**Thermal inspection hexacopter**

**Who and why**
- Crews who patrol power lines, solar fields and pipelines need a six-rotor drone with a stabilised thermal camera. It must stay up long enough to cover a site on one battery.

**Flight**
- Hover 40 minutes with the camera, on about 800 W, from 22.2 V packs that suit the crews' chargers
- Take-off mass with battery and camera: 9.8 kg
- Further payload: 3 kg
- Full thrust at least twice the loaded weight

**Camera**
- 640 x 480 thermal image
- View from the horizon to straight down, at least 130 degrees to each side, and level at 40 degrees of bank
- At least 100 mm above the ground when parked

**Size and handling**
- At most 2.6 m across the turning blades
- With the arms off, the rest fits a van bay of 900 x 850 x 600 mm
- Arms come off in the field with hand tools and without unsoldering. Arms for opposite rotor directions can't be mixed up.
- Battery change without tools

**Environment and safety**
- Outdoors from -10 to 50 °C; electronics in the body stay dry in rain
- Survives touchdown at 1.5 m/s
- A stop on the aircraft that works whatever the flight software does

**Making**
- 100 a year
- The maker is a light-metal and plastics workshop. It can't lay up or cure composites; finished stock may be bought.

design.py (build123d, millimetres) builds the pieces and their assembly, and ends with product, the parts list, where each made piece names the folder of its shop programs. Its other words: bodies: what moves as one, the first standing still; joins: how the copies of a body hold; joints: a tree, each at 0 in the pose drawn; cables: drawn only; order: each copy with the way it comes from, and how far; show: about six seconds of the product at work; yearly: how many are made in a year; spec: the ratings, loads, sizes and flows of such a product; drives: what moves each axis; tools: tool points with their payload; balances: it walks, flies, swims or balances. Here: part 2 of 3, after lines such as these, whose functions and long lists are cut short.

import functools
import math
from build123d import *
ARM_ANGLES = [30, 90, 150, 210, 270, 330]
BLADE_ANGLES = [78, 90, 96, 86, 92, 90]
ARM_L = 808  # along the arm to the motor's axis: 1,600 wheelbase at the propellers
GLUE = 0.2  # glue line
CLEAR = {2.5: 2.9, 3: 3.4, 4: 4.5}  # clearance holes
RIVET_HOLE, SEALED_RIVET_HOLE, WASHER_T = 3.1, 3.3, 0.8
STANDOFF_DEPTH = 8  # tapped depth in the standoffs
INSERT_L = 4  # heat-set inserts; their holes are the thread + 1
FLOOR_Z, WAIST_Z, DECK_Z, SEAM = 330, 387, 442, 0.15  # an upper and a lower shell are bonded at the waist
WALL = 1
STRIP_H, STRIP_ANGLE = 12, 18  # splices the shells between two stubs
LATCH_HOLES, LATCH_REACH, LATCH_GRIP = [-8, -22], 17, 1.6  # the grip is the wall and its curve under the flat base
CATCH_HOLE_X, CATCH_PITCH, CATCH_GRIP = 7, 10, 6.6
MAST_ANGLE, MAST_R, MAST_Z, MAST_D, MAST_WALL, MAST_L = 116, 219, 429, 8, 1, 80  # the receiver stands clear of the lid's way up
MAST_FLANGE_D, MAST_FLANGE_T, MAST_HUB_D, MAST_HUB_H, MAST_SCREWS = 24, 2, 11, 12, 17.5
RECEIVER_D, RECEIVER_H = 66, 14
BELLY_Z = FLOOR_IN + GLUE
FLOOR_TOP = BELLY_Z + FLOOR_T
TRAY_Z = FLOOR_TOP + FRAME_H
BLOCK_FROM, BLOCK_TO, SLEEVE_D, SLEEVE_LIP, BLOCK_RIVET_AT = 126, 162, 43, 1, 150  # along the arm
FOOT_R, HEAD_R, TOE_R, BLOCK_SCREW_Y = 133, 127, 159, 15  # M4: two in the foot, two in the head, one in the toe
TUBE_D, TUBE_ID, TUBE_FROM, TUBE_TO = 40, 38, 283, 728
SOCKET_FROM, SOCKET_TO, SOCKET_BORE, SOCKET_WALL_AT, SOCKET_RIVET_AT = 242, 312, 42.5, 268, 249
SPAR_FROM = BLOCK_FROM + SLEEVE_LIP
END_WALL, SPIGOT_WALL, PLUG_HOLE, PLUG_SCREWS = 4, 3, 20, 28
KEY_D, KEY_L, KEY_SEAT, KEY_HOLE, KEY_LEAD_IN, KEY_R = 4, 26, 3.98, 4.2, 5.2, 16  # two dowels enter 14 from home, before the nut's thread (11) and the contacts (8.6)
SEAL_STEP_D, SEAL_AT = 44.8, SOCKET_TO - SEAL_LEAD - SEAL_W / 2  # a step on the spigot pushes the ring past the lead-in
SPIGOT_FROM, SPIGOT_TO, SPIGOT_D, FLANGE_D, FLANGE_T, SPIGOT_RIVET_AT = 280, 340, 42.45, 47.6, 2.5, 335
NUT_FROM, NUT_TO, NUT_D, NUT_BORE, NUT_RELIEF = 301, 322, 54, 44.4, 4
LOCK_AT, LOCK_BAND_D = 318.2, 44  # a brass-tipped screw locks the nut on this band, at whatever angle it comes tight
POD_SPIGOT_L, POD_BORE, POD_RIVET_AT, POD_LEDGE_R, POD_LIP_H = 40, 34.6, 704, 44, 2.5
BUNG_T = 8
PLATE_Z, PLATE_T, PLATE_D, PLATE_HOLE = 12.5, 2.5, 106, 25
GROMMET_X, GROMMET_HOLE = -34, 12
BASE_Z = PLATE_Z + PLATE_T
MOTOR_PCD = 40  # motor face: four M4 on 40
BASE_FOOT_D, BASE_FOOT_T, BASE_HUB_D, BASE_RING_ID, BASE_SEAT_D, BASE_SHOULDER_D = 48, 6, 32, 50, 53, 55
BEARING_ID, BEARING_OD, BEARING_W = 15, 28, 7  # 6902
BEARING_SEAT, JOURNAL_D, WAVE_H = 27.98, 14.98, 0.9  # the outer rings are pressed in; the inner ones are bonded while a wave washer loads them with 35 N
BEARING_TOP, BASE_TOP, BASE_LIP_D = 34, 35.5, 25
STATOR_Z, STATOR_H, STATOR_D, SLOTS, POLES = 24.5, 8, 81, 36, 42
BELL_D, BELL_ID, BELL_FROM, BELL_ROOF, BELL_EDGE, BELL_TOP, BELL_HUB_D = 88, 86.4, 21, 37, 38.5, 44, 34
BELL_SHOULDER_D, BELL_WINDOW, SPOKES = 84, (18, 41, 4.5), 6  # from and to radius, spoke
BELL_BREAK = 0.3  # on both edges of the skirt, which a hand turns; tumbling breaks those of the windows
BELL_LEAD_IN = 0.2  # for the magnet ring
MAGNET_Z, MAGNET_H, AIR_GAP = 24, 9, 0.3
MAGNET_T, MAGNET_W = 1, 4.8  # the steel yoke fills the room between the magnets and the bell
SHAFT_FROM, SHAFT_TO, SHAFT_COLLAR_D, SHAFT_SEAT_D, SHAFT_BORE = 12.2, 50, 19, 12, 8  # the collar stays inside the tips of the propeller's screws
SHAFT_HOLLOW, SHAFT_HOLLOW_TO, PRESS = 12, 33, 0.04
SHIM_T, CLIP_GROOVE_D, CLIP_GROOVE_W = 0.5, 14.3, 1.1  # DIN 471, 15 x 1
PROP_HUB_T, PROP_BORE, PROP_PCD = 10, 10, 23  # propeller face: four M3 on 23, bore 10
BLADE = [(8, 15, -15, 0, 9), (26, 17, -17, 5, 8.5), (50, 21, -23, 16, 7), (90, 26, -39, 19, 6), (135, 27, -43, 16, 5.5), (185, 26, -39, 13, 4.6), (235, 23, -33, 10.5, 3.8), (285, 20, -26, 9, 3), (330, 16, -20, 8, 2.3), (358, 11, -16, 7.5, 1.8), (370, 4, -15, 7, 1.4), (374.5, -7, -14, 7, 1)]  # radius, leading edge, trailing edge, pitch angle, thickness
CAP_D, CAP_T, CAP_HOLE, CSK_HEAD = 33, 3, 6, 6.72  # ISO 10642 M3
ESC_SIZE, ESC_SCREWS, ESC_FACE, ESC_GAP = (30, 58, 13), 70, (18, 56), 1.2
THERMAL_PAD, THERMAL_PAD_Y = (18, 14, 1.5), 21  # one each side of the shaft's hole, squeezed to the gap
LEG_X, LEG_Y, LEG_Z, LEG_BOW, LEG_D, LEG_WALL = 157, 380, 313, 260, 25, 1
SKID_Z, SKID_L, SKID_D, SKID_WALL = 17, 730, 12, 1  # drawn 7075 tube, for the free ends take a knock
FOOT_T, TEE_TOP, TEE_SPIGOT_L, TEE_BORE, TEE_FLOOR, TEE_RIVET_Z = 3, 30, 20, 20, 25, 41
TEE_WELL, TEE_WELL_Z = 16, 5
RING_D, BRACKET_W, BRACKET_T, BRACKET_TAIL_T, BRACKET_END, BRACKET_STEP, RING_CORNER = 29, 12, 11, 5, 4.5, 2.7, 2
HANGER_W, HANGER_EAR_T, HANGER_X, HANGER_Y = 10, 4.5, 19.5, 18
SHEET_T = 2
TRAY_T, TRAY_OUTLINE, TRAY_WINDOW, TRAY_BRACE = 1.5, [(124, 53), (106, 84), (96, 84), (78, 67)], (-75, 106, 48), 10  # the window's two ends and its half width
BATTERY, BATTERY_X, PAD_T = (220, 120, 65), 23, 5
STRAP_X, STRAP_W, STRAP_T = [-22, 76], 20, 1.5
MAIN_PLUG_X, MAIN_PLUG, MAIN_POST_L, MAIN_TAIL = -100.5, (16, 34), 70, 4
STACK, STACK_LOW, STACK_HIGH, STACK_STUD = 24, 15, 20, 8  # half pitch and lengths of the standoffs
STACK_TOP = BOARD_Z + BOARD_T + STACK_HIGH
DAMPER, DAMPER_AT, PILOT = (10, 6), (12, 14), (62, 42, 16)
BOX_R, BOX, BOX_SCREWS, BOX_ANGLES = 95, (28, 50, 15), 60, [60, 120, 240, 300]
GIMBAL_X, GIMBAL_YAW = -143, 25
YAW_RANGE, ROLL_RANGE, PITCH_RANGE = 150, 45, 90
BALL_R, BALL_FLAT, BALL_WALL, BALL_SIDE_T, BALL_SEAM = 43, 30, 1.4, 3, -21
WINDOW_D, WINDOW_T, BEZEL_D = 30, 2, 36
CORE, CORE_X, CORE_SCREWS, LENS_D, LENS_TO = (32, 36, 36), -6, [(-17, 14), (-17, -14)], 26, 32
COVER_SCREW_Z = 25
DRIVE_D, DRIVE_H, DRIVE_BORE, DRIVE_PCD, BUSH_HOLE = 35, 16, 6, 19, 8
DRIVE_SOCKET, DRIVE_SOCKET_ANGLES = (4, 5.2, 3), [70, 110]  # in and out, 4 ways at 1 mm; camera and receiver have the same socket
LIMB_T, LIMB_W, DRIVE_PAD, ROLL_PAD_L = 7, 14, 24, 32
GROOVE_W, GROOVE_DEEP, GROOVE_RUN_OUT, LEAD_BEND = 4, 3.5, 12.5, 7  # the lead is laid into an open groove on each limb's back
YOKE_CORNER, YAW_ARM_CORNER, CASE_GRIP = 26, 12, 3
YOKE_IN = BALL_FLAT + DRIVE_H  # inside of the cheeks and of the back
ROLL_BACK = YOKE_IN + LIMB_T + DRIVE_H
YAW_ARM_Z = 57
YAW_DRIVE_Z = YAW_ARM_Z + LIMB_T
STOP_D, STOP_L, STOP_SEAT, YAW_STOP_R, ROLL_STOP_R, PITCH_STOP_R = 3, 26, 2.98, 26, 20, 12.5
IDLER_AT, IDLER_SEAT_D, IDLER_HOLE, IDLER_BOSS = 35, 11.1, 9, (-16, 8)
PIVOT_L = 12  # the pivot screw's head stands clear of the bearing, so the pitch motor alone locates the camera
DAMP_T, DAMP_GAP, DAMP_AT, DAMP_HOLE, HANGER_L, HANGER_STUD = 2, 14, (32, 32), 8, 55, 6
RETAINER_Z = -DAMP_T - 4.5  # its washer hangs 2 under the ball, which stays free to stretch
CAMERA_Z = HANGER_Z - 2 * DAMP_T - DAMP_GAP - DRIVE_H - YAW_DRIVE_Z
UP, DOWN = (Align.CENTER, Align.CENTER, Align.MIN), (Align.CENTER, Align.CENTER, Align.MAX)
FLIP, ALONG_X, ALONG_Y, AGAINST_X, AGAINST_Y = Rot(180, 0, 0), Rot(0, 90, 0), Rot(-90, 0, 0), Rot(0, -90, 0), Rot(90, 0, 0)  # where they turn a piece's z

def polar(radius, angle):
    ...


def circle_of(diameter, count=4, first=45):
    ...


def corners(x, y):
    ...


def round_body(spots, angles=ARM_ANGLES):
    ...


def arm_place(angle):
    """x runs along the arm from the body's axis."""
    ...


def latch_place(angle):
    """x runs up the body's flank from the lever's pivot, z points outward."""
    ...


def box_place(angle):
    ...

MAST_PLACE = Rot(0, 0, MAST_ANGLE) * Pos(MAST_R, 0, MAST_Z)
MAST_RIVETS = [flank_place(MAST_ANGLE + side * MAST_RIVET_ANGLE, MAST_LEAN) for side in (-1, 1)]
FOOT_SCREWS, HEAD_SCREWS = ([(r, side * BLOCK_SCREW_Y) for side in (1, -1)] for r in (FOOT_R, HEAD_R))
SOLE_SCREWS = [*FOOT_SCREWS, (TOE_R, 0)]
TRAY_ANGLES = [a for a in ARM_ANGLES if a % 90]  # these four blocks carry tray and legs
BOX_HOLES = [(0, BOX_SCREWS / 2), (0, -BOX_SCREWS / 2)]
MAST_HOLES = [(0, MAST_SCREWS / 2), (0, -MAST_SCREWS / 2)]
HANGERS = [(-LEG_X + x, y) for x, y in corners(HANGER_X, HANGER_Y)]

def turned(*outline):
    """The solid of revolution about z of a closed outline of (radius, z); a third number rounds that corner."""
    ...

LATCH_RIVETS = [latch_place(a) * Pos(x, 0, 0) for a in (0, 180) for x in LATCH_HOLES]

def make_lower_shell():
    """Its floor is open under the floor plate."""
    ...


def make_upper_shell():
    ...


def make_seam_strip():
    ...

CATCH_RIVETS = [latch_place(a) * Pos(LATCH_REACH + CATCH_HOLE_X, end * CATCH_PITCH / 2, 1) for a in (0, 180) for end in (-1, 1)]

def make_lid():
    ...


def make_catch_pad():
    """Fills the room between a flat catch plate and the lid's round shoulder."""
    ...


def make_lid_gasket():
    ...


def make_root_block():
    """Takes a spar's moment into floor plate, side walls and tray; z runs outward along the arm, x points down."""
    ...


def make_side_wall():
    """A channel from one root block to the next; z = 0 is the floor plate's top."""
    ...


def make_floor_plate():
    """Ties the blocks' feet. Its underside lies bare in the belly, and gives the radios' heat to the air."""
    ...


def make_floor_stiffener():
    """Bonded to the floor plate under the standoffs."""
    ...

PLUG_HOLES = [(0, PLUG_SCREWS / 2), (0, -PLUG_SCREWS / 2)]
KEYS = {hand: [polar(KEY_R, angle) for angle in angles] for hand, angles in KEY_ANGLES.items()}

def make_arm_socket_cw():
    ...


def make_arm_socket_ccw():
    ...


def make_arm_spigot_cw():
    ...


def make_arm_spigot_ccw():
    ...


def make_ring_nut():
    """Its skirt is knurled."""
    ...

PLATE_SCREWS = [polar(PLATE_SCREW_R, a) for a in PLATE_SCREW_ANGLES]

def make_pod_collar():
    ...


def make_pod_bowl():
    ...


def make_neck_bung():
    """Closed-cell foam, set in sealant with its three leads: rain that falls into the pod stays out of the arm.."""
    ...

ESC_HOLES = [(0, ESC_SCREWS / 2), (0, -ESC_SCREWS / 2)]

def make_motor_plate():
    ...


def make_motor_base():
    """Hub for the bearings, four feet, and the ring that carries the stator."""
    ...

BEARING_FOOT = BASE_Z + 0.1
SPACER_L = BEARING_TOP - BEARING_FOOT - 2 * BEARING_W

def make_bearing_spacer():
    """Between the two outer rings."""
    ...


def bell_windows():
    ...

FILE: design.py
def make_motor_bell():
    out, seat, step, slope = BELL_D / 2, SHAFT_SEAT_D / 2, MAGNET_Z + MAGNET_H, 2 * (BELL_TOP - BELL_EDGE) / (BELL_D - BELL_HUB_D)
    with BuildPart() as bell:
        add(turned((seat, BELL_TOP), (BELL_HUB_D / 2, BELL_TOP), (out - BELL_BREAK, BELL_EDGE + slope * BELL_BREAK), (out, BELL_EDGE - BELL_BREAK), (out, BELL_FROM + BELL_BREAK), (out - BELL_BREAK, BELL_FROM),
                   (BELL_ID / 2 + BELL_LEAD_IN, BELL_FROM), (BELL_ID / 2, BELL_FROM + BELL_LEAD_IN), (BELL_ID / 2, step), (BELL_SHOULDER_D / 2, step), (BELL_SHOULDER_D / 2, BELL_ROOF), (seat + 0.4, BELL_ROOF), (seat, BELL_ROOF + 0.4)))
        extrude(bell_windows(), amount=BELL_TOP + 1, mode=Mode.SUBTRACT)
        with Locations(*[(x, y, BELL_TOP) for x, y in circle_of(PROP_PCD)]):
            Hole(3 / 2)
    return bell.part


CLIP_Z = BEARING_FOOT - SHIM_T - 1
HOLLOW_TIP = (SHAFT_HOLLOW - SHAFT_BORE) / 2 / math.tan(math.radians(59))


def make_motor_shaft():
    """Hollow."""
    journal, seat, pilot, collar, groove = JOURNAL_D / 2, (SHAFT_SEAT_D + PRESS) / 2, PROP_BORE / 2 - 0.03, SHAFT_COLLAR_D / 2, CLIP_GROOVE_D / 2
    with BuildPart() as shaft:
        add(turned((SHAFT_HOLLOW / 2, SHAFT_FROM), (journal - 0.3, SHAFT_FROM), (journal, SHAFT_FROM + 0.3), (journal, CLIP_Z), (groove, CLIP_Z), (groove, CLIP_Z + CLIP_GROOVE_W), (journal, CLIP_Z + CLIP_GROOVE_W), (journal, BEARING_TOP + WAVE_H),
                   (collar, BEARING_TOP + WAVE_H), (collar, BELL_ROOF), (seat, BELL_ROOF), (seat, BELL_TOP - 0.7), (seat - 0.4, BELL_TOP - 0.3), (pilot, BELL_TOP - 0.3), (pilot, SHAFT_TO - 0.5), (pilot - 0.5, SHAFT_TO),
                   (SHAFT_BORE / 2, SHAFT_TO), (SHAFT_BORE / 2, SHAFT_HOLLOW_TO + HOLLOW_TIP), (SHAFT_HOLLOW / 2, SHAFT_HOLLOW_TO)))
    return shaft.part


def make_propeller_plate():
    rim = CAP_D / 2
    with BuildPart() as cap:
        add(turned((CAP_HOLE / 2, 0), (rim, 0), (rim, CAP_T - 0.6), (rim - 0.6, CAP_T), (CAP_HOLE / 2, CAP_T)))
        with Locations(*[(x, y, CAP_T) for x, y in circle_of(PROP_PCD)]):
            CounterSinkHole(CLEAR[3] / 2, CSK_HEAD / 2, counter_sink_angle=90)
    return cap.part


# ================================================================ landing gear
(TOE_X, BRACKET_Y), (TAIL_X, _) = round_body([(TOE_R, 0), FOOT_SCREWS[0]], ARM_ANGLES[:1])
BRACKET_SCREWS = [(LEG_X - TOE_X, BRACKET_T), (LEG_X - TAIL_X, BRACKET_TAIL_T)]  # from the hoop inward, and the grip
RING_RIVETS = [side * y for y in (BRACKET_Y, HANGER_Y) for side in (1, -1)]
HOOP_HOLES = [*[Pos(-LEG_D / 2, y, LEG_Z) * ALONG_X for y in RING_RIVETS], *[Rot(0, 0, turn) * Pos(0, LEG_Y - LEG_D / 2, TEE_RIVET_Z) * ALONG_Y for turn in (0, 180)]]


def make_leg_hoop():
    """A left and a right leg in one length of tube, in the plane x = 0."""
    with BuildPart() as hoop:
        with BuildLine(Plane.YZ):
            FilletPolyline((-LEG_Y, TEE_TOP), (-LEG_Y, LEG_Z), (LEG_Y, LEG_Z), (LEG_Y, TEE_TOP), radius=LEG_BOW)
        with BuildSketch(Plane((0, -LEG_Y, TEE_TOP))):
            Circle(LEG_D / 2)
            Circle(LEG_D / 2 - LEG_WALL, mode=Mode.SUBTRACT)
        sweep()
        with Locations(*HOOP_HOLES):
            Cylinder(RIVET_HOLE / 2, 4 * LEG_WALL, mode=Mode.SUBTRACT)
    return hoop.part


def make_skid_tee():
    """The skid runs through it along x; rivet and set screw come from -y."""
    out, spigot, top = LEG_D / 2, LEG_D / 2 - LEG_WALL - 0.15, TEE_TOP + TEE_SPIGOT_L
    with BuildPart() as tee:
        add(turned((0, FOOT_T), (out - 1.5, FOOT_T), (out, FOOT_T + 1.5), (out, TEE_TOP), (spigot, TEE_TOP), (spigot, top - 0.6), (spigot - 0.6, top), (TEE_BORE / 2, top), (TEE_BORE / 2, TEE_FLOOR),
                   (TEE_WELL / 2, TEE_FLOOR), (TEE_WELL / 2, TEE_WELL_Z), (0, TEE_WELL_Z)))
        with Locations(Pos(0, 0, SKID_Z) * ALONG_X):
            Cylinder(SKID_D / 2 + 0.1, 2 * LEG_D, mode=Mode.SUBTRACT)
        for z, d in ((SKID_Z, 4), (TEE_RIVET_Z, RIVET_HOLE)):
            with Locations(Pos(0, 0, z) * AGAINST_Y):
                Cylinder(d / 2, LEG_D, align=UP, mode=Mode.SUBTRACT)
    return tee.part


def make_skid():
    with BuildPart() as skid:
        Cylinder(SKID_D / 2, SKID_L)
        Hole(SKID_D / 2 - SKID_WALL)
    return skid.part


def bracket_outline():
    """A ring with a foot that reaches inward under a root block; y is up from the hoop's axis."""
    ((toe, thick), (tail, thin)), top = BRACKET_SCREWS, BELLY_Z - LEG_Z
    neck = top - BRACKET_STEP
    with BuildSketch() as outline:
        Circle(RING_D / 2)
        Polygon((0, top - thick), (toe + BRACKET_END, top - thick), (tail - BRACKET_END, top - thin), (tail + BRACKET_END, top - thin), (tail + BRACKET_END, top), (toe - BRACKET_END, top), (toe - BRACKET_END, neck), (toe / 3, neck), (0, RING_D / 2), align=None)
        for corner in ((toe - BRACKET_END, neck), (RING_D / 2, top - thick), (tail - BRACKET_END, top - thin), (0, RING_D / 2)):
            fillet(outline.vertices().sort_by_distance(corner)[0], RING_CORNER)
    return outline.sketch


def hanger_outline():
    """A ring with two ears."""
    with BuildSketch() as outline:
        Circle(RING_D / 2)
        with Locations((0, RING_D / 2)):
            Rectangle(2 * (HANGER_X + 3.5), HANGER_EAR_T, align=(Align.CENTER, Align.MAX))
        fillet(outline.vertices().filter_by(lambda v: 1 < abs(v.X) < RING_D / 2 - 1), RING_CORNER)
    return outline.sketch


def hoop_ring(outline, width, holes):
    """Bonded on the hoop, which runs along z."""
    bore = LEG_D / 2 + GLUE
    with BuildPart() as ring:
        extrude(outline, amount=width / 2, both=True)
        add(turned((0, -width / 2), (bore + 0.3, -width / 2), (bore, 0.3 - width / 2), (bore, width / 2 - 0.3), (bore + 0.3, width / 2), (0, width / 2)), mode=Mode.SUBTRACT)
        for x, d in holes:
            with Locations(Pos(x, 0, 0) * ALONG_Y):
                Cylinder(d / 2, RING_D, align=UP, mode=Mode.SUBTRACT)
        with Locations(AGAINST_X):
            Cylinder(RIVET_HOLE / 2, RING_D, align=UP, mode=Mode.SUBTRACT)
    return ring.part


def make_leg_bracket():
    return hoop_ring(bracket_outline(), BRACKET_W, [(x, CLEAR[4]) for x, _ in BRACKET_SCREWS])


def make_payload_hanger():
    return hoop_ring(hanger_outline(), HANGER_W, [(-HANGER_X, 3), (HANGER_X, 3)])


# ================================================================ gimbal: the camera's centre is the origin, and it looks along +x
DAMP_HOLES = corners(*DAMP_AT)
YAW_DRIVE = Pos(0, 0, YAW_DRIVE_Z + DRIVE_H) * FLIP
ROLL_DRIVE = Pos(-ROLL_BACK, 0, 0) * ALONG_X
PITCH_DRIVE = Pos(0, YOKE_IN, 0) * AGAINST_Y
DRIVE_HOLES = circle_of(DRIVE_PCD)


def damping_outline(waist):
    """Four ears round the ball holes, with hollow sides between them."""
    (x, y), ear = DAMP_AT, 8
    with BuildSketch() as outline:
        RectangleRounded(2 * (x + ear), 2 * (y + ear), ear)
        with Locations(*[place for place in circle_of(2 * (waist + 20), first=0) if place[0] > -waist]):
            Circle(20, mode=Mode.SUBTRACT)
        fillet(outline.vertices().filter_by(lambda v: min(abs(v.X), abs(v.Y)) < x - 1), 2)
        with Locations(*DAMP_HOLES):
            Circle(DAMP_HOLE / 2, mode=Mode.SUBTRACT)
    return outline.sketch


def make_upper_damping_plate():
    with BuildPart() as plate:
        with BuildSketch():
            add(damping_outline(25))
            with Locations((-10, 0)):
                RectangleRounded(46, 22, 10, mode=Mode.SUBTRACT)
            with Locations(*[(x - GIMBAL_X, y) for x, y in HANGERS]):
                Circle(CLEAR[3] / 2, mode=Mode.SUBTRACT)
        extrude(amount=DAMP_T)
    return plate.part


def make_lower_damping_plate():
    with BuildPart() as plate:
        with BuildSketch():
            add(damping_outline(20))
            for places, d in (([(0, 0)], BUSH_HOLE), (DRIVE_HOLES, CLEAR[2.5]), ([(-YAW_STOP_R, 0)], CLEAR[3])):
                with Locations(*places):
                    Circle(d / 2, mode=Mode.SUBTRACT)
        extrude(amount=DAMP_T)
    return plate.part


def bar_outline(corner_points, radius, thickness):
    """A band along a line of corners."""
    with BuildSketch() as band:
        with BuildLine():
            FilletPolyline(*corner_points, radius=radius)
            offset(amount=thickness / 2)
        make_face()
    return band.sketch


def drive_seat():
    """What is cut from a pad behind a motor's face at z = 0: the way for a plug, and four holes."""
    with BuildPart() as cut:
        Cylinder(BUSH_HOLE / 2, LIMB_T, align=DOWN)
        with Locations(*DRIVE_HOLES):
            Cylinder(CLEAR[2.5] / 2, LIMB_T, align=DOWN)
    return cut.part


ARM_TOP, ARM_BACK, YOKE_OUT = YAW_ARM_Z + LIMB_T, ROLL_BACK + LIMB_T, YOKE_IN + LIMB_T  # the limbs' backs
ARM_SEATS = [YAW_DRIVE * Pos(0, 0, DRIVE_H) * FLIP, ROLL_DRIVE]
YOKE_SEATS = [ROLL_DRIVE * Pos(0, 0, DRIVE_H) * FLIP, PITCH_DRIVE]
ARM_PADS = [((0, ARM_TOP - LIMB_T / 2), (DRIVE_PAD, LIMB_T)), ((LIMB_T / 2 - ARM_BACK, 0), (LIMB_T, ROLL_PAD_L))]  # middle and size; the second one stops the roll
YOKE_PADS = [((0, YOKE_OUT - LIMB_T / 2), (DRIVE_PAD, LIMB_T)), ((LIMB_T / 2 - YOKE_OUT, 0), (LIMB_T, DRIVE_PAD))]
ARM_GROOVE = [(DRIVE_PAD, ARM_TOP), (-ARM_BACK, ARM_TOP), (-ARM_BACK, -DRIVE_PAD)]
YOKE_GROOVE = [(DRIVE_PAD, YOKE_OUT), (-YOKE_OUT, YOKE_OUT), (-YOKE_OUT, 0)]
STOP_PINS = [Pos(-YOKE_IN - 1.5, -ROLL_STOP_R, 0) * AGAINST_X, Pos(-PITCH_STOP_R, 2.5 - BALL_FLAT, 0) * AGAINST_Y]


def padded(outline, pads):
    with BuildSketch() as whole:
        add(outline)
        for middle, size in pads:
            with Locations(middle):
                Rectangle(*size)
    return whole.sketch


def yaw_arm_outline():
    (_, top), (back, _) = (middle for middle, _ in ARM_PADS)
    return padded(bar_outline([(0, top), (back, top), (back, 0)], YAW_ARM_CORNER + LIMB_T / 2, LIMB_T), ARM_PADS)


def yoke_outline():
    mid, (back, front) = YOKE_OUT - LIMB_T / 2, IDLER_BOSS
    with BuildSketch() as outline:
        add(padded(bar_outline([(0, mid), (-mid, mid), (-mid, -mid), (0, -mid)], YOKE_CORNER + LIMB_T / 2, LIMB_T), YOKE_PADS))
        with Locations((back, -YOKE_OUT)):
            Rectangle(front - back, YOKE_OUT - BALL_FLAT - 0.5, align=(Align.MIN, Align.MIN))
        fillet(outline.vertices().sort_by_distance((back, -YOKE_IN))[0], 3.5)
    return outline.sketch


def make_yaw_arm():
    with BuildPart() as arm:
        extrude(Plane.XZ * yaw_arm_outline(), amount=LIMB_W / 2, both=True)
        for (x, z), (long, high) in ARM_PADS:
            with Locations((x, 0, z)):
                Box(long, DRIVE_PAD, high)
        extrude(Plane.XZ * bar_outline(ARM_GROOVE, YAW_ARM_CORNER + LIMB_T, 2 * GROOVE_DEEP), amount=GROOVE_W / 2, both=True, mode=Mode.SUBTRACT)
        with Locations(*ARM_SEATS):
            add(drive_seat(), mode=Mode.SUBTRACT)
    return arm.part


def stop_slot(radius, middle, reach):
    """The arc that a stop pin runs in, two degrees longer each way than the axis's range."""
    with BuildSketch() as slot:
        with BuildLine():
            arc = CenterArc((0, 0), radius, middle - reach - 2, 2 * reach + 4)
        SlotArc(arc, STOP_D + 0.6)
    return slot.sketch


def make_roll_yoke():
    with BuildPart() as yoke:
        extrude(yoke_outline(), amount=LIMB_W / 2, both=True)
        for middle, size in YOKE_PADS:
            with Locations(middle):
                Box(*size, DRIVE_PAD)
        with BuildSketch():
            add(bar_outline(YOKE_GROOVE, YOKE_CORNER + LIMB_T, 2 * GROOVE_DEEP))
            with Locations((GROOVE_DEEP - YOKE_OUT - GROOVE_RUN_OUT, 0)):
                Circle(GROOVE_RUN_OUT)
        extrude(amount=GROOVE_W / 2, both=True, mode=Mode.SUBTRACT)
        with Locations(*YOKE_SEATS):
            add(drive_seat(), mode=Mode.SUBTRACT)
        with Locations(AGAINST_Y):  # seat of the 685 bearing
            add(turned((0, BALL_FLAT), (IDLER_HOLE / 2, BALL_FLAT), (IDLER_HOLE / 2, IDLER_AT), (IDLER_SEAT_D / 2, IDLER_AT), (IDLER_SEAT_D / 2, YOKE_OUT - 0.4), (IDLER_SEAT_D / 2 + 0.4, YOKE_OUT), (0, YOKE_OUT)), mode=Mode.SUBTRACT)
        with Locations(*STOP_PINS):
            Cylinder(STOP_SEAT / 2, 2 * STOP_L, mode=Mode.SUBTRACT)
    return yoke.part


def ball_slice(radius, y0, y1):
    """What lies of a ball between two heights along y."""
    ends = [(math.sqrt(radius**2 - y * y), y) for y in (y0, y1)]
    with BuildPart() as part:
        with BuildSketch():
            with BuildLine():
                RadiusArc(*ends, -radius)
                Polyline(ends[1], (0, y1), (0, y0), ends[0])
            make_face()
        revolve(axis=Axis.Y)
    return part.part.rotate(Axis.Y, 180)


COVER_SCREWS = [Pos(0, BALL_SEAM, end * COVER_SCREW_Z) * AGAINST_Y for end in (-1, 1)]
CORE_SEATS = [Pos(x, CORE[1] / 2, z) * ALONG_Y for x, z in CORE_SCREWS]
WINDOW_X = BALL_R - 4.5


def make_camera_housing():
    with BuildPart() as lugs:
        with Locations(*[Pos(0, BALL_SEAM + 3.5, end * (COVER_SCREW_Z + 6)) for end in (-1, 1)]):
            Box(7, 7, 20)
        add(ball_slice(BALL_R - BALL_WALL / 2, BALL_SEAM - 1, 0), mode=Mode.INTERSECT)
    with BuildPart() as housing:
        add(ball_slice(BALL_R, BALL_SEAM, BALL_FLAT))
        add(ball_slice(BALL_R - BALL_WALL, BALL_SEAM - 1, BALL_FLAT - BALL_SIDE_T), mode=Mode.SUBTRACT)
        add(lugs.part)
        with Locations(*CORE_SEATS):
            Cylinder(4, BALL_FLAT - CORE[1] / 2 - 1, align=UP)
        with Locations(ALONG_X):
            add(turned((0, WINDOW_X - 2), (BEZEL_D / 2, WINDOW_X - 2), (BEZEL_D / 2, WINDOW_X + 2), (BEZEL_D / 2 - 1, WINDOW_X + 3), (0, WINDOW_X + 3)))
            seat = WINDOW_D / 2 + GLUE
            add(turned((0, 0), (seat - 1.5, 0), (seat - 1.5, WINDOW_X), (seat, WINDOW_X), (seat, BALL_R + 1), (0, BALL_R + 1)), mode=Mode.SUBTRACT)
        with Locations(*CORE_SEATS):
            Cylinder(CLEAR[2.5] / 2, BALL_FLAT, align=UP, mode=Mode.SUBTRACT)
            with Locations((0, 0, CASE_GRIP)):
                Cylinder(2.6, BALL_FLAT, align=UP, mode=Mode.SUBTRACT)
        with Locations(ALONG_Y):
            Cylinder(DRIVE_BORE / 2 + 1, BALL_R, align=UP, mode=Mode.SUBTRACT)
            with Locations(*DRIVE_HOLES):
                Cylinder(CLEAR[2.5] / 2, BALL_R, align=UP, mode=Mode.SUBTRACT)
        with Locations(*COVER_SCREWS):
            Cylinder(1.75, INSERT_L + 1, align=DOWN, mode=Mode.SUBTRACT)
    return housing.part


def make_camera_cover():
    lip = math.sqrt((BALL_R - BALL_WALL) ** 2 - BALL_SEAM**2) - 0.25
    with BuildPart() as rim:
        with Locations(Pos(0, BALL_SEAM, 0) * ALONG_Y):
            Cylinder(lip, 4)
            Cylinder(lip - 1.4, 4, mode=Mode.SUBTRACT)
            Box(8, 2 * BALL_R, 4, align=UP, mode=Mode.SUBTRACT)  # round the housing's lugs
    with BuildPart() as cover:
        add(ball_slice(BALL_R, -BALL_FLAT, BALL_SEAM))
        add(ball_slice(BALL_R - BALL_WALL, 4.5 - BALL_FLAT, BALL_SEAM + 1), mode=Mode.SUBTRACT)
        add(rim.part)
        with Locations(*COVER_SCREWS, Pos(0, BALL_SEAM, 0) * AGAINST_Y):
            Cylinder(4.5, 6, align=UP)
        with Locations(*COVER_SCREWS):
            Cylinder(CLEAR[2.5] / 2, BALL_FLAT, align=UP, mode=Mode.SUBTRACT)
            with Locations((0, 0, CASE_GRIP)):
                Cylinder(2.6, BALL_FLAT, align=UP, mode=Mode.SUBTRACT)
        with Locations(AGAINST_Y):
            Cylinder(2.5, BALL_R, align=UP, mode=Mode.SUBTRACT)  # insert for the pivot
        extrude(Plane.XZ.offset(BALL_FLAT) * stop_slot(PITCH_STOP_R, 180, PITCH_RANGE), amount=3, dir=(0, 1, 0), mode=Mode.SUBTRACT)
    return cover.part


# ================================================================ bought: arms and drives
def carbon_tube(start, end, rivets, turn):
    """Roll-wrapped; z runs outward along the arm, x points down. Its rivet holes are drilled in one line, in a jig."""
    with BuildPart() as tube:
        Cylinder(TUBE_D / 2, end - start, align=UP)
        Hole(TUBE_ID / 2)
        with Locations(*[Pos(0, 0, x - start) * turn for x in rivets]):
            Cylinder(RIVET_HOLE / 2, TUBE_D, align=UP, mode=Mode.SUBTRACT)
    return tube.part


def make_arm_tube():
    return carbon_tube(TUBE_FROM, TUBE_TO, (SPIGOT_RIVET_AT, POD_RIVET_AT), ALONG_X)


def make_spar():
    """From a root block to its socket."""
    return carbon_tube(SPAR_FROM, SOCKET_WALL_AT, (BLOCK_RIVET_AT, SOCKET_RIVET_AT), AGAINST_X)


@functools.cache
def make_propeller_ccw():
    """One piece, 29.5 x 9.5 inch; the hub's underside is z = 0."""
    foil = [(1, 0.05), (0.93, 0.4), (0.7, 0.62), (0.35, 0.5), (0.06, 0.14), (0, 0), (0.06, -0.05), (0.35, -0.22), (0.7, -0.36), (0.93, -0.28)]  # from the leading edge, over the back
    spacing = [0, 0.6, 1.7, 3, 4.2, 4.7, 5.2, 6.4, 7.7, 8.8, 9.4]
    with BuildPart() as blade:
        for r, lead, trail, pitch, thick in BLADE:
            chord, slope = lead - trail, math.tan(math.radians(pitch))
            nose = PROP_HUB_T / 2 + min(lead * slope, 3) - 1
            with BuildSketch(Plane.YZ.offset(r)):
                with BuildLine():
                    add(Edge.make_spline([Vector(trail + u * chord, nose - (1 - u) * chord * slope + v * thick) for u, v in foil], periodic=True, parameters=spacing))
                make_face()
        loft()
    with BuildPart() as propeller:
        Cylinder(CAP_D / 2 + 2, PROP_HUB_T, align=UP)
        with PolarLocations(0, 2):
            add(blade.part)
        with Locations((0, 0, PROP_HUB_T)):
            Hole(PROP_BORE / 2)
            with Locations(*circle_of(PROP_PCD)):
                Hole(3.2 / 2)
    return propeller.part


def make_propeller_cw():
    return mirror(make_propeller_ccw(), Plane.XZ)


@functools.cache
def make_stator_core():
    with BuildPart() as core:
        with BuildSketch(Plane.XY.offset(STATOR_Z)):
            Circle(BASE_SEAT_D / 2 + 2.5)
            with PolarLocations(STATOR_D / 2 - 7, SLOTS):
                Rectangle(12, 2.2)
            with PolarLocations(STATOR_D / 2 - 0.7, SLOTS):
                Rectangle(1.2, 5.2)
            Circle(BASE_SEAT_D / 2 + 0.04, mode=Mode.SUBTRACT)
        extrude(amount=STATOR_H)
    return core.part


def make_stator_winding():
    with BuildPart() as winding:
        with Locations((0, 0, STATOR_Z + STATOR_H / 2)):
            with PolarLocations(STATOR_D / 2 - 6.2, SLOTS):
                Box(9, 4.4, STATOR_H + 4)
                Box(9, 2.2, STATOR_H, mode=Mode.SUBTRACT)
        add(turned((32, STATOR_Z - 3), (36, STATOR_Z - 3), (36, STATOR_Z - 1.5), (32, STATOR_Z - 1.5)))  # the links between the coils
    return winding.part


def make_magnet_ring():
    inner = STATOR_D / 2 + AIR_GAP
    with BuildPart() as ring:
        with BuildSketch(Plane.XY.offset(MAGNET_Z)):
            Circle(BELL_ID / 2 - 0.04)
            Circle(inner + MAGNET_T, mode=Mode.SUBTRACT)
            with PolarLocations(inner + MAGNET_T / 2, POLES):
                Rectangle(MAGNET_T, MAGNET_W)
        extrude(amount=MAGNET_H)
    return ring.part


def make_speed_controller():
    """Potted, with a heat spreader on top and two ears."""
    with BuildPart() as esc:
        with Locations((0, 0, -3)):
            Box(*ESC_SIZE, align=DOWN)
        fillet(esc.edges().filter_by(Axis.Z), 3)
        with Locations((0, 0, -ESC_GAP)):
            Box(*ESC_FACE, 3, align=DOWN)
        with Locations((0, 0, -3)):
            Box(7, ESC_SCREWS, 2, align=DOWN)
        with Locations(*ESC_HOLES):
            Cylinder(4, 5, align=DOWN)
            Hole(CLEAR[3] / 2)
    return esc.part


def make_thermal_pad():
    with BuildPart() as pad:
        with BuildSketch():
            RectangleRounded(*THERMAL_PAD[:2], 2)
        extrude(amount=THERMAL_PAD[2])
    return pad.part


def arm_connector(male):
    """Two 4 mm power contacts and two signal pins in a flanged nylon body. z = 0 is the flange's back, +z faces the mate.."""
    gap = SPIGOT_FROM - SOCKET_WALL_AT - END_WALL
    with BuildPart() as body:
        with BuildSketch():
            Circle(PLUG_HOLE / 2 + 1.5)
            SlotCenterToCenter(PLUG_SCREWS, 8, rotation=90)
            with Locations(*PLUG_HOLES):
                Circle(CLEAR[2.5] / 2, mode=Mode.SUBTRACT)
        extrude(amount=2)
        Cylinder(PLUG_HOLE / 2 - 0.2, 10, align=DOWN)
        Cylinder(PLUG_HOLE / 2 - 1, gap / 2 - 0.2, align=UP)
        for places, d in (([(0, 4.5), (0, -4.5)], 4), ([(-5.5, 1.3), (-5.5, -1.3)], 1)):
            with Locations(*[(x, y, gap / 2 - 0.2) for x, y in places]):
                if male:
                    Cylinder(d / 2, 9, align=UP)
                else:
                    Cylinder(d / 2 + 0.05, 10, align=DOWN, mode=Mode.SUBTRACT)
    return body.part


DRIVE_SOCKETS = [Rot(0, 0, angle) * Pos(DRIVE_D / 2, 0, 3) for angle in DRIVE_SOCKET_ANGLES]


def lead_socket():
    """Its mouth is at x = 0, and faces +x."""
    with BuildPart() as socket:
        Box(*DRIVE_SOCKET, align=(Align.MAX, Align.CENTER, Align.CENTER))
    return socket.part


def gimbal_drive_stator():
    """Holds winding, encoder, driver and two preloaded bearings. z = 0 is its screw face."""
    with BuildPart() as stator:
        add(turned((4.05, 0), (DRIVE_D / 2 - 0.5, 0), (DRIVE_D / 2, 0.5), (DRIVE_D / 2, 6), (14, 6), (14, 11.7), (4.05, 11.7)))
        with Locations(*DRIVE_HOLES):
            Cylinder(2.5 / 2, 5, align=UP, mode=Mode.SUBTRACT)
        with Locations(*DRIVE_SOCKETS):
            add(lead_socket(), mode=Mode.SUBTRACT)
    return stator.part


def gimbal_drive_rotor():
    with BuildPart() as rotor:
        add(turned((DRIVE_BORE / 2, 0.5), (4, 0.5), (4, 11.8), (14.3, 11.8), (14.3, 6.4), (DRIVE_D / 2, 6.4), (DRIVE_D / 2, DRIVE_H - 0.5), (DRIVE_D / 2 - 0.5, DRIVE_H), (DRIVE_BORE / 2, DRIVE_H)))
        with Locations(*[(x, y, DRIVE_H) for x, y in DRIVE_HOLES]):
            Cylinder(2.5 / 2, 3.8, align=DOWN, mode=Mode.SUBTRACT)
    return rotor.part

def make_thermal_core():
    with BuildPart() as core:
        with Locations((CORE_X, 0, 0)):
            Box(*CORE)
        chamfer(core.edges().filter_by(Axis.X), 1)
        with Locations(ALONG_X):
            add(turned((0, 0), (LENS_D / 2 - 2, 0), (LENS_D / 2 - 2, 18), (LENS_D / 2, 20), (LENS_D / 2, LENS_TO), (LENS_D / 2 - 2, LENS_TO), (LENS_D / 2 - 3, LENS_TO - 2), (0, LENS_TO - 1)))
        with Locations(*CORE_SEATS):
            Cylinder(2.5 / 2, 5, align=DOWN, mode=Mode.SUBTRACT)
        with Locations(Pos(0, CORE[1] / 2, 0) * Rot(0, 0, 90)):
            add(lead_socket(), mode=Mode.SUBTRACT)
    return core.part


def block(size, edge):
    with BuildPart() as part:
        Box(*size, align=UP)
        fillet(part.edges().filter_by(Axis.Z), edge)
    return part.part


def disc(diameter, height, bore=0.0):
    return turned((bore / 2, 0), (diameter / 2, 0), (diameter / 2, height), (bore / 2, height))


def make_damping_ball():
    """Hollow rubber ball with a groove at each end; z = 0 is the lower plate's top."""
    neck, lip = DAMP_HOLE / 2, DAMP_HOLE / 2 + 1
    with BuildPart() as ball:
        with BuildSketch(Plane.XZ):
            with BuildLine():
                Polyline((2, 0), (2, -DAMP_T - 1.5), (lip - 0.7, -DAMP_T - 1.5), (lip, -DAMP_T - 0.5), (lip, -DAMP_T), (neck, -DAMP_T), (neck, 0), (lip, 0))
                ThreePointArc((lip, 0), (8, DAMP_GAP / 2), (lip, DAMP_GAP))
                top = DAMP_GAP + DAMP_T
                Polyline((lip, DAMP_GAP), (neck, DAMP_GAP), (neck, top), (lip, top), (lip, top + 0.5), (lip - 0.7, top + 1.5), (2, top + 1.5), (2, DAMP_GAP))
                ThreePointArc((2, DAMP_GAP), (6, DAMP_GAP / 2), (2, 0))
            make_face()
        revolve(axis=Axis.Z)
    return ball.part


def make_ball_retainer():
    """Barbed nylon pin that sticks in a damping ball's upper neck; its head and its washer are wider than the plates' holes."""
    top, foot = DAMP_GAP + DAMP_T + 1.5, RETAINER_Z
    return turned((0, top + 1.2), (5.5, top + 1.2), (5.5, top), (2.15, top), (2.15, DAMP_GAP + 0.5), (1.8, DAMP_GAP), (1.8, foot), (2.5, foot), (1, foot - 3), (0, foot - 3))


# ================================================================ bought: supply and avionics
def make_battery():
    with BuildPart() as pack:
        Box(*BATTERY, align=UP)
        fillet(pack.edges(), 4)
    return pack.part


def make_battery_strap():
    """Runs round the battery and through two slots of the tray; z = 0 is the tray's underside."""
    high = TRAY_T + PAD_T + BATTERY[2]
    with BuildPart() as strap:
        with BuildSketch(Plane.YZ):
            with Locations((0, high / 2)):
                RectangleRounded(BATTERY[1] + 2 * STRAP_T, high + 2 * STRAP_T, 1 + STRAP_T)
                RectangleRounded(BATTERY[1], high, 1, mode=Mode.SUBTRACT)
        extrude(amount=STRAP_W / 2, both=True)
    return strap.part


def main_plug_outline(grow):
    """Keyed by two cut corners."""
    with BuildSketch() as outline:
        Rectangle(MAIN_PLUG[0] + 2 * grow, MAIN_PLUG[1] + 2 * grow)
        chamfer(outline.vertices().group_by(Axis.Y)[-1], 2.5 + 0.6 * grow)
        fillet(outline.vertices().group_by(Axis.Y)[0], 3 + grow)
    return outline.sketch


def make_battery_socket():
    """z = 0 is its flange's underside."""
    with BuildPart() as socket:
        with BuildSketch():
            SlotCenterToCenter(2 * STACK, 10, rotation=90)
            with Locations((0, STACK), (0, -STACK)):
                Circle(CLEAR[3] / 2, mode=Mode.SUBTRACT)
        extrude(amount=2)
        extrude(main_plug_outline(0), amount=16, dir=(0, 0, 1))
        extrude(main_plug_outline(0), amount=MAIN_TAIL, dir=(0, 0, -1))
        extrude(Pos(0, 0, 4) * main_plug_outline(-1.2), amount=12, dir=(0, 0, 1), mode=Mode.SUBTRACT)
    return socket.part


def make_battery_plug():
    with BuildPart() as plug:
        extrude(Pos(0, 0, 5) * main_plug_outline(-1.18), amount=11, dir=(0, 0, 1))
        extrude(Pos(0, 0, 16) * main_plug_outline(0), amount=16, dir=(0, 0, 1))
    return plug.part


def make_flight_controller():
    with BuildPart() as case:
        add(block(PILOT, 4))
        chamfer(case.edges().group_by(Axis.Z)[-1], 1.5)
        with Locations((0, 0, PILOT[2])):
            with GridLocations(14, 12, 3, 2):
                Box(10, 4, 3, align=DOWN, mode=Mode.SUBTRACT)  # spare sockets
    return case.part


def cased_unit():
    """The case of radio, video transmitter, gimbal control box and stop receiver, with two ears."""
    with BuildPart() as case:
        add(block(BOX, 2))
        with BuildSketch():
            SlotCenterToCenter(BOX_SCREWS, 9, rotation=90)
            with Locations(*BOX_HOLES):
                Circle(CLEAR[3] / 2, mode=Mode.SUBTRACT)
        extrude(amount=2)
    return case.part


def make_satellite_receiver():
    with BuildPart() as puck:
        Cylinder(RECEIVER_D / 2, RECEIVER_H, align=UP)
        fillet(puck.edges().group_by(Axis.Z)[-1], 9)
        fillet(puck.edges().group_by(Axis.Z)[0], 3)
        with Locations(*MAST_HOLES):
            Cylinder(2.5 / 2, 6, align=UP, mode=Mode.SUBTRACT)
        with Locations(ALONG_X):
            add(lead_socket(), mode=Mode.SUBTRACT)
    return puck.part


def make_aerial():
    """Stub aerial with an SMA bulkhead thread, 1/4-36; z = 0 is the body's underside."""
    return turned((0, 8), (3.175, 8), (3.175, 0), (5, 0), (5, -22), (4, -26), (3.2, -84), (2, -86), (0, -86))


def make_arming_button():
    """M16 latching push button in a rubber boot, pointing down."""
    with BuildPart() as button:
        Cylinder(14, 22, align=DOWN)
        fillet(button.edges().group_by(Axis.Z)[0], 8)
        Cylinder(8, 16, align=UP)
    return button.part


def make_vent():
    return turned((0, 9), (6, 9), (6, 0), (8.5, 0), (8.5, -5), (7, -7), (0, -7))


def make_skid_plug():
    out, stem = SKID_D / 2, SKID_D / 2 - SKID_WALL + 0.25
    return turned((0, -10), (stem - 0.8, -10), (stem, -9), (stem, 0), (out, 0), (out, 1.5), (out - 1.5, 3), (0, 3))


def grommet(hole, panel, bore):
    """Pushed in from below; the panel lies from z = 0 down."""
    r = hole / 2
    return turned((bore / 2, 1.5), (r - 0.3, 1.5), (r + 0.8, 0.3), (r + 0.8, 0), (r, 0), (r, -panel), (r + 1.5, -panel), (r + 1.5, -panel - 0.6), (r + 0.7, -panel - 1.5), (bore / 2, -panel - 1.5))


# ================================================================ bought: toggle latch 50 x 18; z = 0 is its back, the lever's pivot lies over x = 0
LATCH_PIVOT, LATCH_BAIL_Z, LATCH_BAIL_X, LATCH_SAFETY_X = 6.2, 4.6, -5, -15


def make_latch_base():
    """With its two ears, and the spring tongue that hooks over the shut lever."""
    with BuildPart() as base:
        with Locations((-11.75, 0, 0)):
            Box(30.5, 9.7, 1, align=UP)
        with Locations((0, 4.35, 0), (0, -4.35, 0)):
            Box(7, 1, LATCH_PIVOT + 2.5, align=UP)
        with BuildSketch(Plane.XZ):
            with Locations((LATCH_SAFETY_X, 0)):
                Polygon((0, 1), (0.6, 1), (0.6, 13.5), (0, 13.5), (-1, 11.5), (0, 11.5), align=None)
        extrude(amount=2, both=True)
        with Locations(*[(x, 0, 0) for x in LATCH_HOLES]):
            Cylinder(SEALED_RIVET_HOLE / 2, 2, mode=Mode.SUBTRACT)
    return base.part


def make_latch_lever():
    """A channel with a finger tab, and the bail."""
    with BuildPart() as lever:
        with BuildSketch(Plane.XZ):
            with Locations((0, LATCH_PIVOT)):
                Circle(4.8)
            Polygon((0, 11), (-23, 11), (-23, 9), (-6, 2.5), (0, 1.6), align=None)
        extrude(amount=6, both=True)
        with Locations((0, 0, 10)):
            Box(100, 10, 20, align=DOWN, mode=Mode.SUBTRACT)
        with Locations((10, 0, 11)):
            Box(20, 10, 4, mode=Mode.SUBTRACT)
        with Locations((LATCH_SAFETY_X + 4, 0, 11)):
            Box(8, 5, 4, mode=Mode.SUBTRACT)  # a thumb pushes the tongue back in this window
        with BuildSketch(Plane.XZ):
            Polygon((-22, 11), (-26, 11), (-31, 13), (-31, 12), (-26, 10), (-22, 10), align=None)
        extrude(amount=6, both=True)
        with Locations(*[Pos(0, side * 6.4, LATCH_PIVOT) * ALONG_Y for side in (-1, 1)]):
            Cylinder(2, 0.8)  # the heads of the pivot pin
        with BuildLine(Plane.XY.offset(LATCH_BAIL_Z)):
            FilletPolyline((LATCH_BAIL_X, -5.2), (LATCH_BAIL_X, -8), (LATCH_REACH + 1, -8), (LATCH_REACH + 1, 8), (LATCH_BAIL_X, 8), (LATCH_BAIL_X, 5.2), radius=1.6)
        with BuildSketch(Plane((LATCH_BAIL_X, -5.2, LATCH_BAIL_Z), z_dir=(0, 1, 0))):
            Circle(1)
        sweep()
    return lever.part


def make_catch_plate():
    """The bail lies in the curl of the hook and bears on it at x = 0."""
    with BuildPart() as plate:
        with Locations((5.7, 0, 0)):
            add(block((11, 18, 1), 1.5))
        with BuildSketch(Plane.XZ):
            Polygon((2, 0), (2, LATCH_BAIL_Z - 1), (1, LATCH_BAIL_Z - 1), (1, LATCH_BAIL_Z + 1), (2.4, LATCH_BAIL_Z + 1), (2.4, LATCH_BAIL_Z + 2), (0.2, LATCH_BAIL_Z + 2), (-1, LATCH_BAIL_Z + 0.8), (-1, 0.7), (-0.3, 0), align=None)
            with Locations((1, LATCH_BAIL_Z)):
                Circle(1, mode=Mode.SUBTRACT)
        extrude(amount=9.5 / 2, both=True)
        with Locations(*[(CATCH_HOLE_X, end * CATCH_PITCH / 2, 1) for end in (-1, 1)]):
            Hole(SEALED_RIVET_HOLE / 2)
    return plate.part


# ================================================================ bought: fasteners and bearings
def keyed(body, flats, top, depth):
    with BuildPart() as screw:
        add(body)
        with BuildSketch(Plane.XY.offset(top)):
            RegularPolygon(flats / 2, 6, major_radius=False)
        extrude(amount=-depth, mode=Mode.SUBTRACT)
    return screw.part


@functools.cache
def button_screw(d, length):
    head, high, flats = {2.5: (4.7, 1.4, 1.5), 3: (5.7, 1.65, 2), 4: (7.6, 2.2, 2.5)}[d]
    return keyed(turned((0, -length), (0.38 * d, -length), (d / 2, 0.12 * d - length), (d / 2, 0), (head / 2, 0), (head / 2, 0.15 * high), (0.42 * head, 0.55 * high), (0.24 * head, high), (0, high)), flats, high, 0.6 * high)


def countersunk_screw(length):
    return keyed(turned((0, -length), (1.2, -length), (1.5, 0.3 - length), (1.5, 1.5 - CSK_HEAD / 2), (CSK_HEAD / 2, 0), (0, 0)), 2, 0, 1.1)


def set_screw(d, length):
    return keyed(turned((0, -length), (0.38 * d, -length), (d / 2, 0.12 * d - length), (d / 2, 0), (0, 0)), d / 2, 0, d / 2)


def make_pivot_screw():
    """Shoulder 5 x 12 on M4; the shoulder seats on z = 0."""
    top = PIVOT_L + 4
    return keyed(turned((0, -8), (1.6, -8), (2, -7.6), (2, -2), (1.5, -2), (1.5, 0), (2.5, 0), (2.5, PIVOT_L), (4.5, PIVOT_L), (4.5, top - 0.4), (4.1, top), (0, top)), 2.5, top, 2)


def hexagon(flats, height, bore):
    with BuildPart() as part:
        with BuildSketch():
            RegularPolygon(flats / 2, 6, major_radius=False)
            Circle(bore / 2, mode=Mode.SUBTRACT)
        extrude(amount=height)
    return part.part


def lock_nut():
    """M3."""
    return hexagon(5.5, 2.4, 3) + turned((1.5, 2.4), (2.6, 2.4), (2.2, 4), (1.5, 4))


def standoff(length, stud=0):
    """M3, 5.5 across flats, from z = 0 up; a stud points down."""
    with BuildPart() as post:
        add(hexagon(5.5, length, 3))
        if length > 2 * STANDOFF_DEPTH:
            with Locations((0, 0, STANDOFF_DEPTH)):
                Cylinder(2, length - 2 * STANDOFF_DEPTH, align=UP)
        if stud:
            Cylinder(2, STANDOFF_DEPTH, align=UP)
            Cylinder(3 / 2, stud, align=DOWN)
    return post.part


def insert(d, length=INSERT_L):
    return turned((d / 2, -length), (d / 2 + 0.5, -length), (d / 2 + 0.5, 0), (d / 2, 0))


def dowel(d, length):
    return turned((0, 0), (0.4 * d, 0), (d / 2, 0.1 * d), (d / 2, length - 0.1 * d), (0.4 * d, length), (0, length))


def blind_rivet(grip):
    """3 mm, dome head, drawn set."""
    return turned((0.6, 1.3), (2, 1.05), (3.15, 0.45), (3.15, 0), (1.5, 0), (1.5, -grip), (2.15, -grip - 0.3), (2.15, -grip - 1.2), (1.4, -grip - 3), (0.6, -grip - 3))


def sealed_rivet(grip):
    """3.2 mm, closed end, drawn set."""
    return turned((0.7, 1.1), (2, 0.9), (3, 0.4), (3, 0), (1.6, 0), (1.6, -grip), (2.25, -grip - 0.3), (2.25, -grip - 1.2), (1.5, -grip - 3), (0, -grip - 3), (0, -grip), (0.7, -grip))


def make_lead_bush():
    """z = 0 is its shoulder."""
    bore = DRIVE_BORE / 2
    return turned((bore, -DAMP_T + 0.2), (BUSH_HOLE / 2 - 0.05, -DAMP_T + 0.2), (BUSH_HOLE / 2 - 0.05, 0), (5.5, 0), (5.5, 1), (bore + 0.6, 1), (bore, 0.4))


def make_lock_screw():
    """M4 x 5; z = 0 is the face of its brass tip."""
    return keyed(turned((0, 0), (0.95, 0), (0.95, 0.9), (1.6, 0.9), (2, 1.3), (2, 5), (0, 5)), 2, 5, 1.5)


def make_outer_ring():
    """6902, with its two shields."""
    bore, land, out = 9.8, BASE_LIP_D / 2 - 0.2, BEARING_OD / 2
    return turned((bore, 0.4), (land, 0.4), (land, 0), (out, 0), (out, BEARING_W), (land, BEARING_W), (land, BEARING_W - 0.4), (bore, BEARING_W - 0.4))


def make_wave_washer():
    """15.2 x 22 x 0.25 with three waves, at its working height."""
    wave = (WAVE_H - 0.25) / 2
    rims = [Edge.make_spline([(*polar(d / 2, a), wave + wave * math.cos(math.radians(3 * a))) for a in range(0, 360, 10)], periodic=True) for d in (15.2, 22)]
    with BuildPart() as washer:
        extrude(Face.make_surface_from_curves(*rims), amount=0.25, dir=(0, 0, 1))
    return washer.part


def make_circlip():
    """DIN 471, 15 x 1, sprung into its groove."""
    inner = CLIP_GROOVE_D / 2
    with BuildPart() as clip:
        with BuildSketch():
            with Locations((0, 0.4)):
                Circle(inner + 1.8)
            with Locations((0, -inner - 1)):
                Rectangle(10, 7)
            Circle(inner + 3.6, mode=Mode.INTERSECT)
            Circle(inner, mode=Mode.SUBTRACT)
            with Locations((0, -inner - 2)):
                Rectangle(3.3, 10, mode=Mode.SUBTRACT)
            with Locations((-3.35, -8.4), (3.35, -8.4)):
                Circle(1.7 / 2, mode=Mode.SUBTRACT)
        extrude(amount=1)
    return clip.part


def make_o_ring():
    with BuildPart() as ring:
        Torus((42 + 1.5) / 2, 1.5 / 2)
    return ring.part


# ================================================================ places
ARMS = [arm_place(a) for a in ARM_ANGLES]
PODS = [arm * Pos(ARM_L, 0, 0) for arm in ARMS]
ROTORS = [pod * Rot(0, 0, a) for pod, a in zip(PODS, BLADE_ANGLES)]
LATCHES = [latch_place(0), latch_place(180)]
BOXES = [box_place(a) for a in BOX_ANGLES]
HOOPS = [Pos(-LEG_X, 0, 0), Pos(LEG_X, 0, 0) * Rot(0, 0, 180)]
LEGS = [Pos(x, 0, 0) * Rot(0, 0, turn) for x in (-LEG_X, LEG_X) for turn in (0, 180)]
TEES = [leg * Pos(0, LEG_Y, 0) for leg in LEGS]
BRACKETS, HANGER_RINGS = ([hoop * Pos(0, y, LEG_Z) * AGAINST_Y for hoop in HOOPS for y in pair] for pair in (RING_RIVETS[:2], RING_RIVETS[2:]))
PLAIN_SOLE_SCREWS = [(x, y) for x, y in round_body(SOLE_SCREWS) if abs(abs(y) - BRACKET_Y) > 1]  # the others hold a leg bracket too
HANDS = ["CW", "CCW"] * 3
MOUNT = Pos(GIMBAL_X, 0, CAMERA_Z)
GIMBAL = MOUNT * Rot(0, 0, 180 + GIMBAL_YAW)
DRIVES = [GIMBAL * YAW_DRIVE, GIMBAL * ROLL_DRIVE, GIMBAL * PITCH_DRIVE]
STATORS = [MOUNT * YAW_DRIVE * Rot(0, 0, -90), *DRIVES[1:]]
LOWER_PLATE_Z = YAW_DRIVE_Z + DRIVE_H
MAST_TOP = MAST_PLACE * Pos(0, 0, MAST_L + 2 * MAST_FLANGE_T)
PILOT_Z = STACK_TOP + SHEET_T + DAMPER[1]


def station(x):
    """On each arm, x from the body's axis, with z outward."""
    return [arm * Pos(x, 0, 0) * ALONG_X for arm in ARMS]


def at(frames, spots, z=0, turn=Rot()):
    return [frame * Pos(x, y, z) * turn for frame in frames for x, y in spots]


def level(frames, z, turn=Rot()):
    return at(frames, [(0, 0)], z, turn)


def copies(places, piece):
    return [place * piece for place in places]


WORLD = [Location()]

if __name__ == "__main__":
    m25, m3, m4, rivet = button_screw(2.5, 6), button_screw(3, 8), button_screw(4, 10), blind_rivet((SLEEVE_D - TUBE_ID) / 2 + 0.1)
    assembly = Compound(children=[
        Location() * make_lower_shell(),  # Lower shell-1
        Location() * make_upper_shell(),  # Upper shell-1
        *copies([Pos(0, 0, WAIST_Z) * Rot(0, 0, a + 30 - STRIP_ANGLE / 2) for a in ARM_ANGLES], make_seam_strip()),  # Seam strip
        Pos(0, 0, BELLY_Z) * make_floor_plate(),  # Floor plate-1
        *copies([Rot(0, 0, turn) * Pos(0, -STACK, FLOOR_TOP) for turn in (0, 180)], make_floor_stiffener()),  # Floor stiffener
        *copies([Pos(0, 0, FLOOR_TOP) * Rot(0, 0, a + 30) for a in ARM_ANGLES], make_side_wall()),  # Side wall
        *copies(station(BLOCK_FROM), make_root_block()),  # Root block
        *copies(at(WORLD, PLAIN_SOLE_SCREWS, BELLY_Z, FLIP), button_screw(4, 8)),  # Sole screw, thread lock
        *copies(at(WORLD, round_body(HEAD_SCREWS, [a for a in ARM_ANGLES if a not in TRAY_ANGLES]), TRAY_Z), button_screw(4, 8)),  # Wall screw, thread lock
        *copies(station(SPAR_FROM), make_spar()),  # Spar
        *copies([arm * Pos(x, 0, SLEEVE_D / 2) for arm in ARMS for x in (BLOCK_RIVET_AT, SOCKET_RIVET_AT)], rivet),  # Spar rivet
        Pos(0, 0, DECK_Z) * make_lid_gasket(),  # Lid gasket-1
        Location() * make_lid(),  # Lid-1
        *copies(LATCHES, make_catch_pad()),  # Catch pad
        *copies(at(LATCHES, [(LATCH_REACH, 0)]), make_catch_plate()),  # Catch plate
        *copies(CATCH_RIVETS, sealed_rivet(CATCH_GRIP)),  # Catch rivet
        *copies(LATCHES, make_latch_base()),  # Latch base
        *copies(LATCHES, make_latch_lever()),  # Latch lever
        *copies(level(LATCH_RIVETS, -LATCH_GRIP - WASHER_T, FLIP), sealed_rivet(LATCH_GRIP + WASHER_T + 1)),  # Latch rivet
        *copies(level(LATCH_RIVETS, -LATCH_GRIP, FLIP) + level(MAST_RIVETS, -WALL - 0.1, FLIP), disc(9, WASHER_T, 3.2)),  # Rivet washer
        *copies(station(SOCKET_FROM)[0::2], make_arm_socket_cw()),  # Arm socket CW
        *copies(station(SOCKET_FROM)[1::2], make_arm_socket_ccw()),  # Arm socket CCW
        *copies([wall * Pos(*spot) for wall, hand in zip(station(SOCKET_WALL_AT), HANDS) for spot in KEYS[hand]], dowel(KEY_D, KEY_L)),  # Arm key
        *copies(station(SOCKET_WALL_AT + END_WALL), arm_connector(False)),  # Arm receptacle
        *copies(at(station(SOCKET_WALL_AT + END_WALL), PLUG_HOLES, 2), m25),  # Receptacle screw, thread lock
        *copies(station(SPIGOT_FROM)[0::2], make_arm_spigot_cw()),  # Arm spigot CW
        *copies(station(SPIGOT_FROM)[1::2], make_arm_spigot_ccw()),  # Arm spigot CCW
        *copies(level(station(SPIGOT_FROM), 0, FLIP), arm_connector(True)),  # Arm plug
        *copies(at(station(SPIGOT_FROM), PLUG_HOLES, -2, FLIP), m25),  # Plug screw, thread lock
        *copies(station(SEAL_AT), make_o_ring()),  # Arm O-ring
        *copies(station(NUT_FROM), make_ring_nut()),  # Ring nut
        *copies(at(station(LOCK_AT), [(LOCK_BAND_D / 2, 0)], 0, ALONG_X), make_lock_screw()),  # Nut lock screw, nylon patch
        *copies(station(TUBE_FROM), make_arm_tube()),  # Arm tube
        *copies(at(ARMS, [(SPIGOT_RIVET_AT, 0)], -SPIGOT_D / 2, FLIP), blind_rivet((SPIGOT_D - TUBE_ID) / 2 + 0.1)),  # Spigot rivet
        *copies(PODS, make_pod_bowl()),  # Pod bowl
        *copies(PODS, make_pod_collar()),  # Pod collar
        *copies(station(TUBE_TO - BUNG_T), make_neck_bung()),  # Neck bung
        *copies(at(ARMS, [(POD_RIVET_AT, 0)], -TUBE_D / 2, FLIP), blind_rivet((TUBE_D - POD_BORE) / 2 + 0.1)),  # Pod rivet
        *copies(at(PODS, PLATE_SCREWS, PLATE_Z), insert(3)),  # Pod insert
        *copies(level(PODS, PLATE_Z), make_motor_plate()),  # Motor plate
        *copies(at(PODS, PLATE_SCREWS, BASE_Z), m3),  # Pod screw, thread lock
        *copies(at(PODS, [(GROMMET_X, 0)], BASE_Z), grommet(GROMMET_HOLE, PLATE_T, 8)),  # Phase grommet
        *copies(at(PODS, [(0, THERMAL_PAD_Y), (0, -THERMAL_PAD_Y)], PLATE_Z - ESC_GAP), make_thermal_pad()),  # Thermal pad
        *copies(level(PODS, PLATE_Z), make_speed_controller()),  # Speed controller
        *copies(at(PODS, ESC_HOLES, PLATE_Z - 5, FLIP), m3),  # Controller screw, thread lock
        *copies(PODS, make_motor_base()),  # Motor base
        *copies(at(PODS, circle_of(MOTOR_PCD), PLATE_Z, FLIP), m4),  # Motor screw, thread lock
        *copies(PODS, make_stator_core()),  # Motor stator
        *copies(PODS, make_stator_winding()),  # Motor winding
        *copies([pod * Pos(0, 0, z) for pod in PODS for z in (BEARING_TOP - BEARING_W, BEARING_FOOT)], make_outer_ring()),  # Motor bearing outer ring
        *copies([pod * Pos(0, 0, z) for pod in PODS for z in (BEARING_TOP - BEARING_W, BEARING_FOOT)], disc(19.2, BEARING_W, BEARING_ID)),  # Motor bearing inner ring
        *copies(level(PODS, BEARING_TOP - BEARING_W - SPACER_L), make_bearing_spacer()),  # Bearing spacer
        *copies(ROTORS, make_motor_bell()),  # Motor bell
        *copies(ROTORS, make_magnet_ring()),  # Motor magnet ring
        *copies(ROTORS, make_motor_shaft()),  # Motor shaft
        *copies(level(ROTORS, BEARING_TOP), make_wave_washer()),  # Wave washer
        *copies(level(ROTORS, BEARING_FOOT - SHIM_T), disc(21, SHIM_T, BEARING_ID + 0.06)),  # Shaft shim
        *copies(level(ROTORS, CLIP_Z), make_circlip()),  # Shaft circlip
        *copies(level(ROTORS[0::2], BELL_TOP), make_propeller_cw()),  # Propeller CW
        *copies(level(ROTORS[1::2], BELL_TOP), make_propeller_ccw()),  # Propeller CCW
        *copies(level(ROTORS, BELL_TOP + PROP_HUB_T), make_propeller_plate()),  # Propeller plate
        *copies(at(ROTORS, circle_of(PROP_PCD), BELL_TOP + PROP_HUB_T + CAP_T), countersunk_screw(20)),  # Propeller screw, thread lock
        *copies(HOOPS, make_leg_hoop()),  # Leg hoop
        *copies(BRACKETS, make_leg_bracket()),  # Leg bracket
        *copies(HANGER_RINGS, make_payload_hanger()),  # Payload hanger
        *copies(at(BRACKETS + HANGER_RINGS, [(-RING_D / 2, 0)], 0, AGAINST_X), blind_rivet((RING_D - LEG_D) / 2 + LEG_WALL + 0.2)),  # Ring rivet
        *copies(at(BRACKETS, [(BRACKET_SCREWS[0][0], BELLY_Z - LEG_Z - BRACKET_T)], 0, AGAINST_Y), button_screw(4, 20)),  # Bracket screw, thread lock
        *copies(at(BRACKETS, [(BRACKET_SCREWS[1][0], BELLY_Z - LEG_Z - BRACKET_TAIL_T)], 0, AGAINST_Y), button_screw(4, 14)),  # Bracket tail screw, thread lock
        *copies(TEES, make_skid_tee()),  # Skid tee
        *copies(at(TEES, [(0, -LEG_D / 2)], TEE_RIVET_Z, AGAINST_Y), blind_rivet((LEG_D - TEE_BORE) / 2 + 0.2)),  # Tee rivet
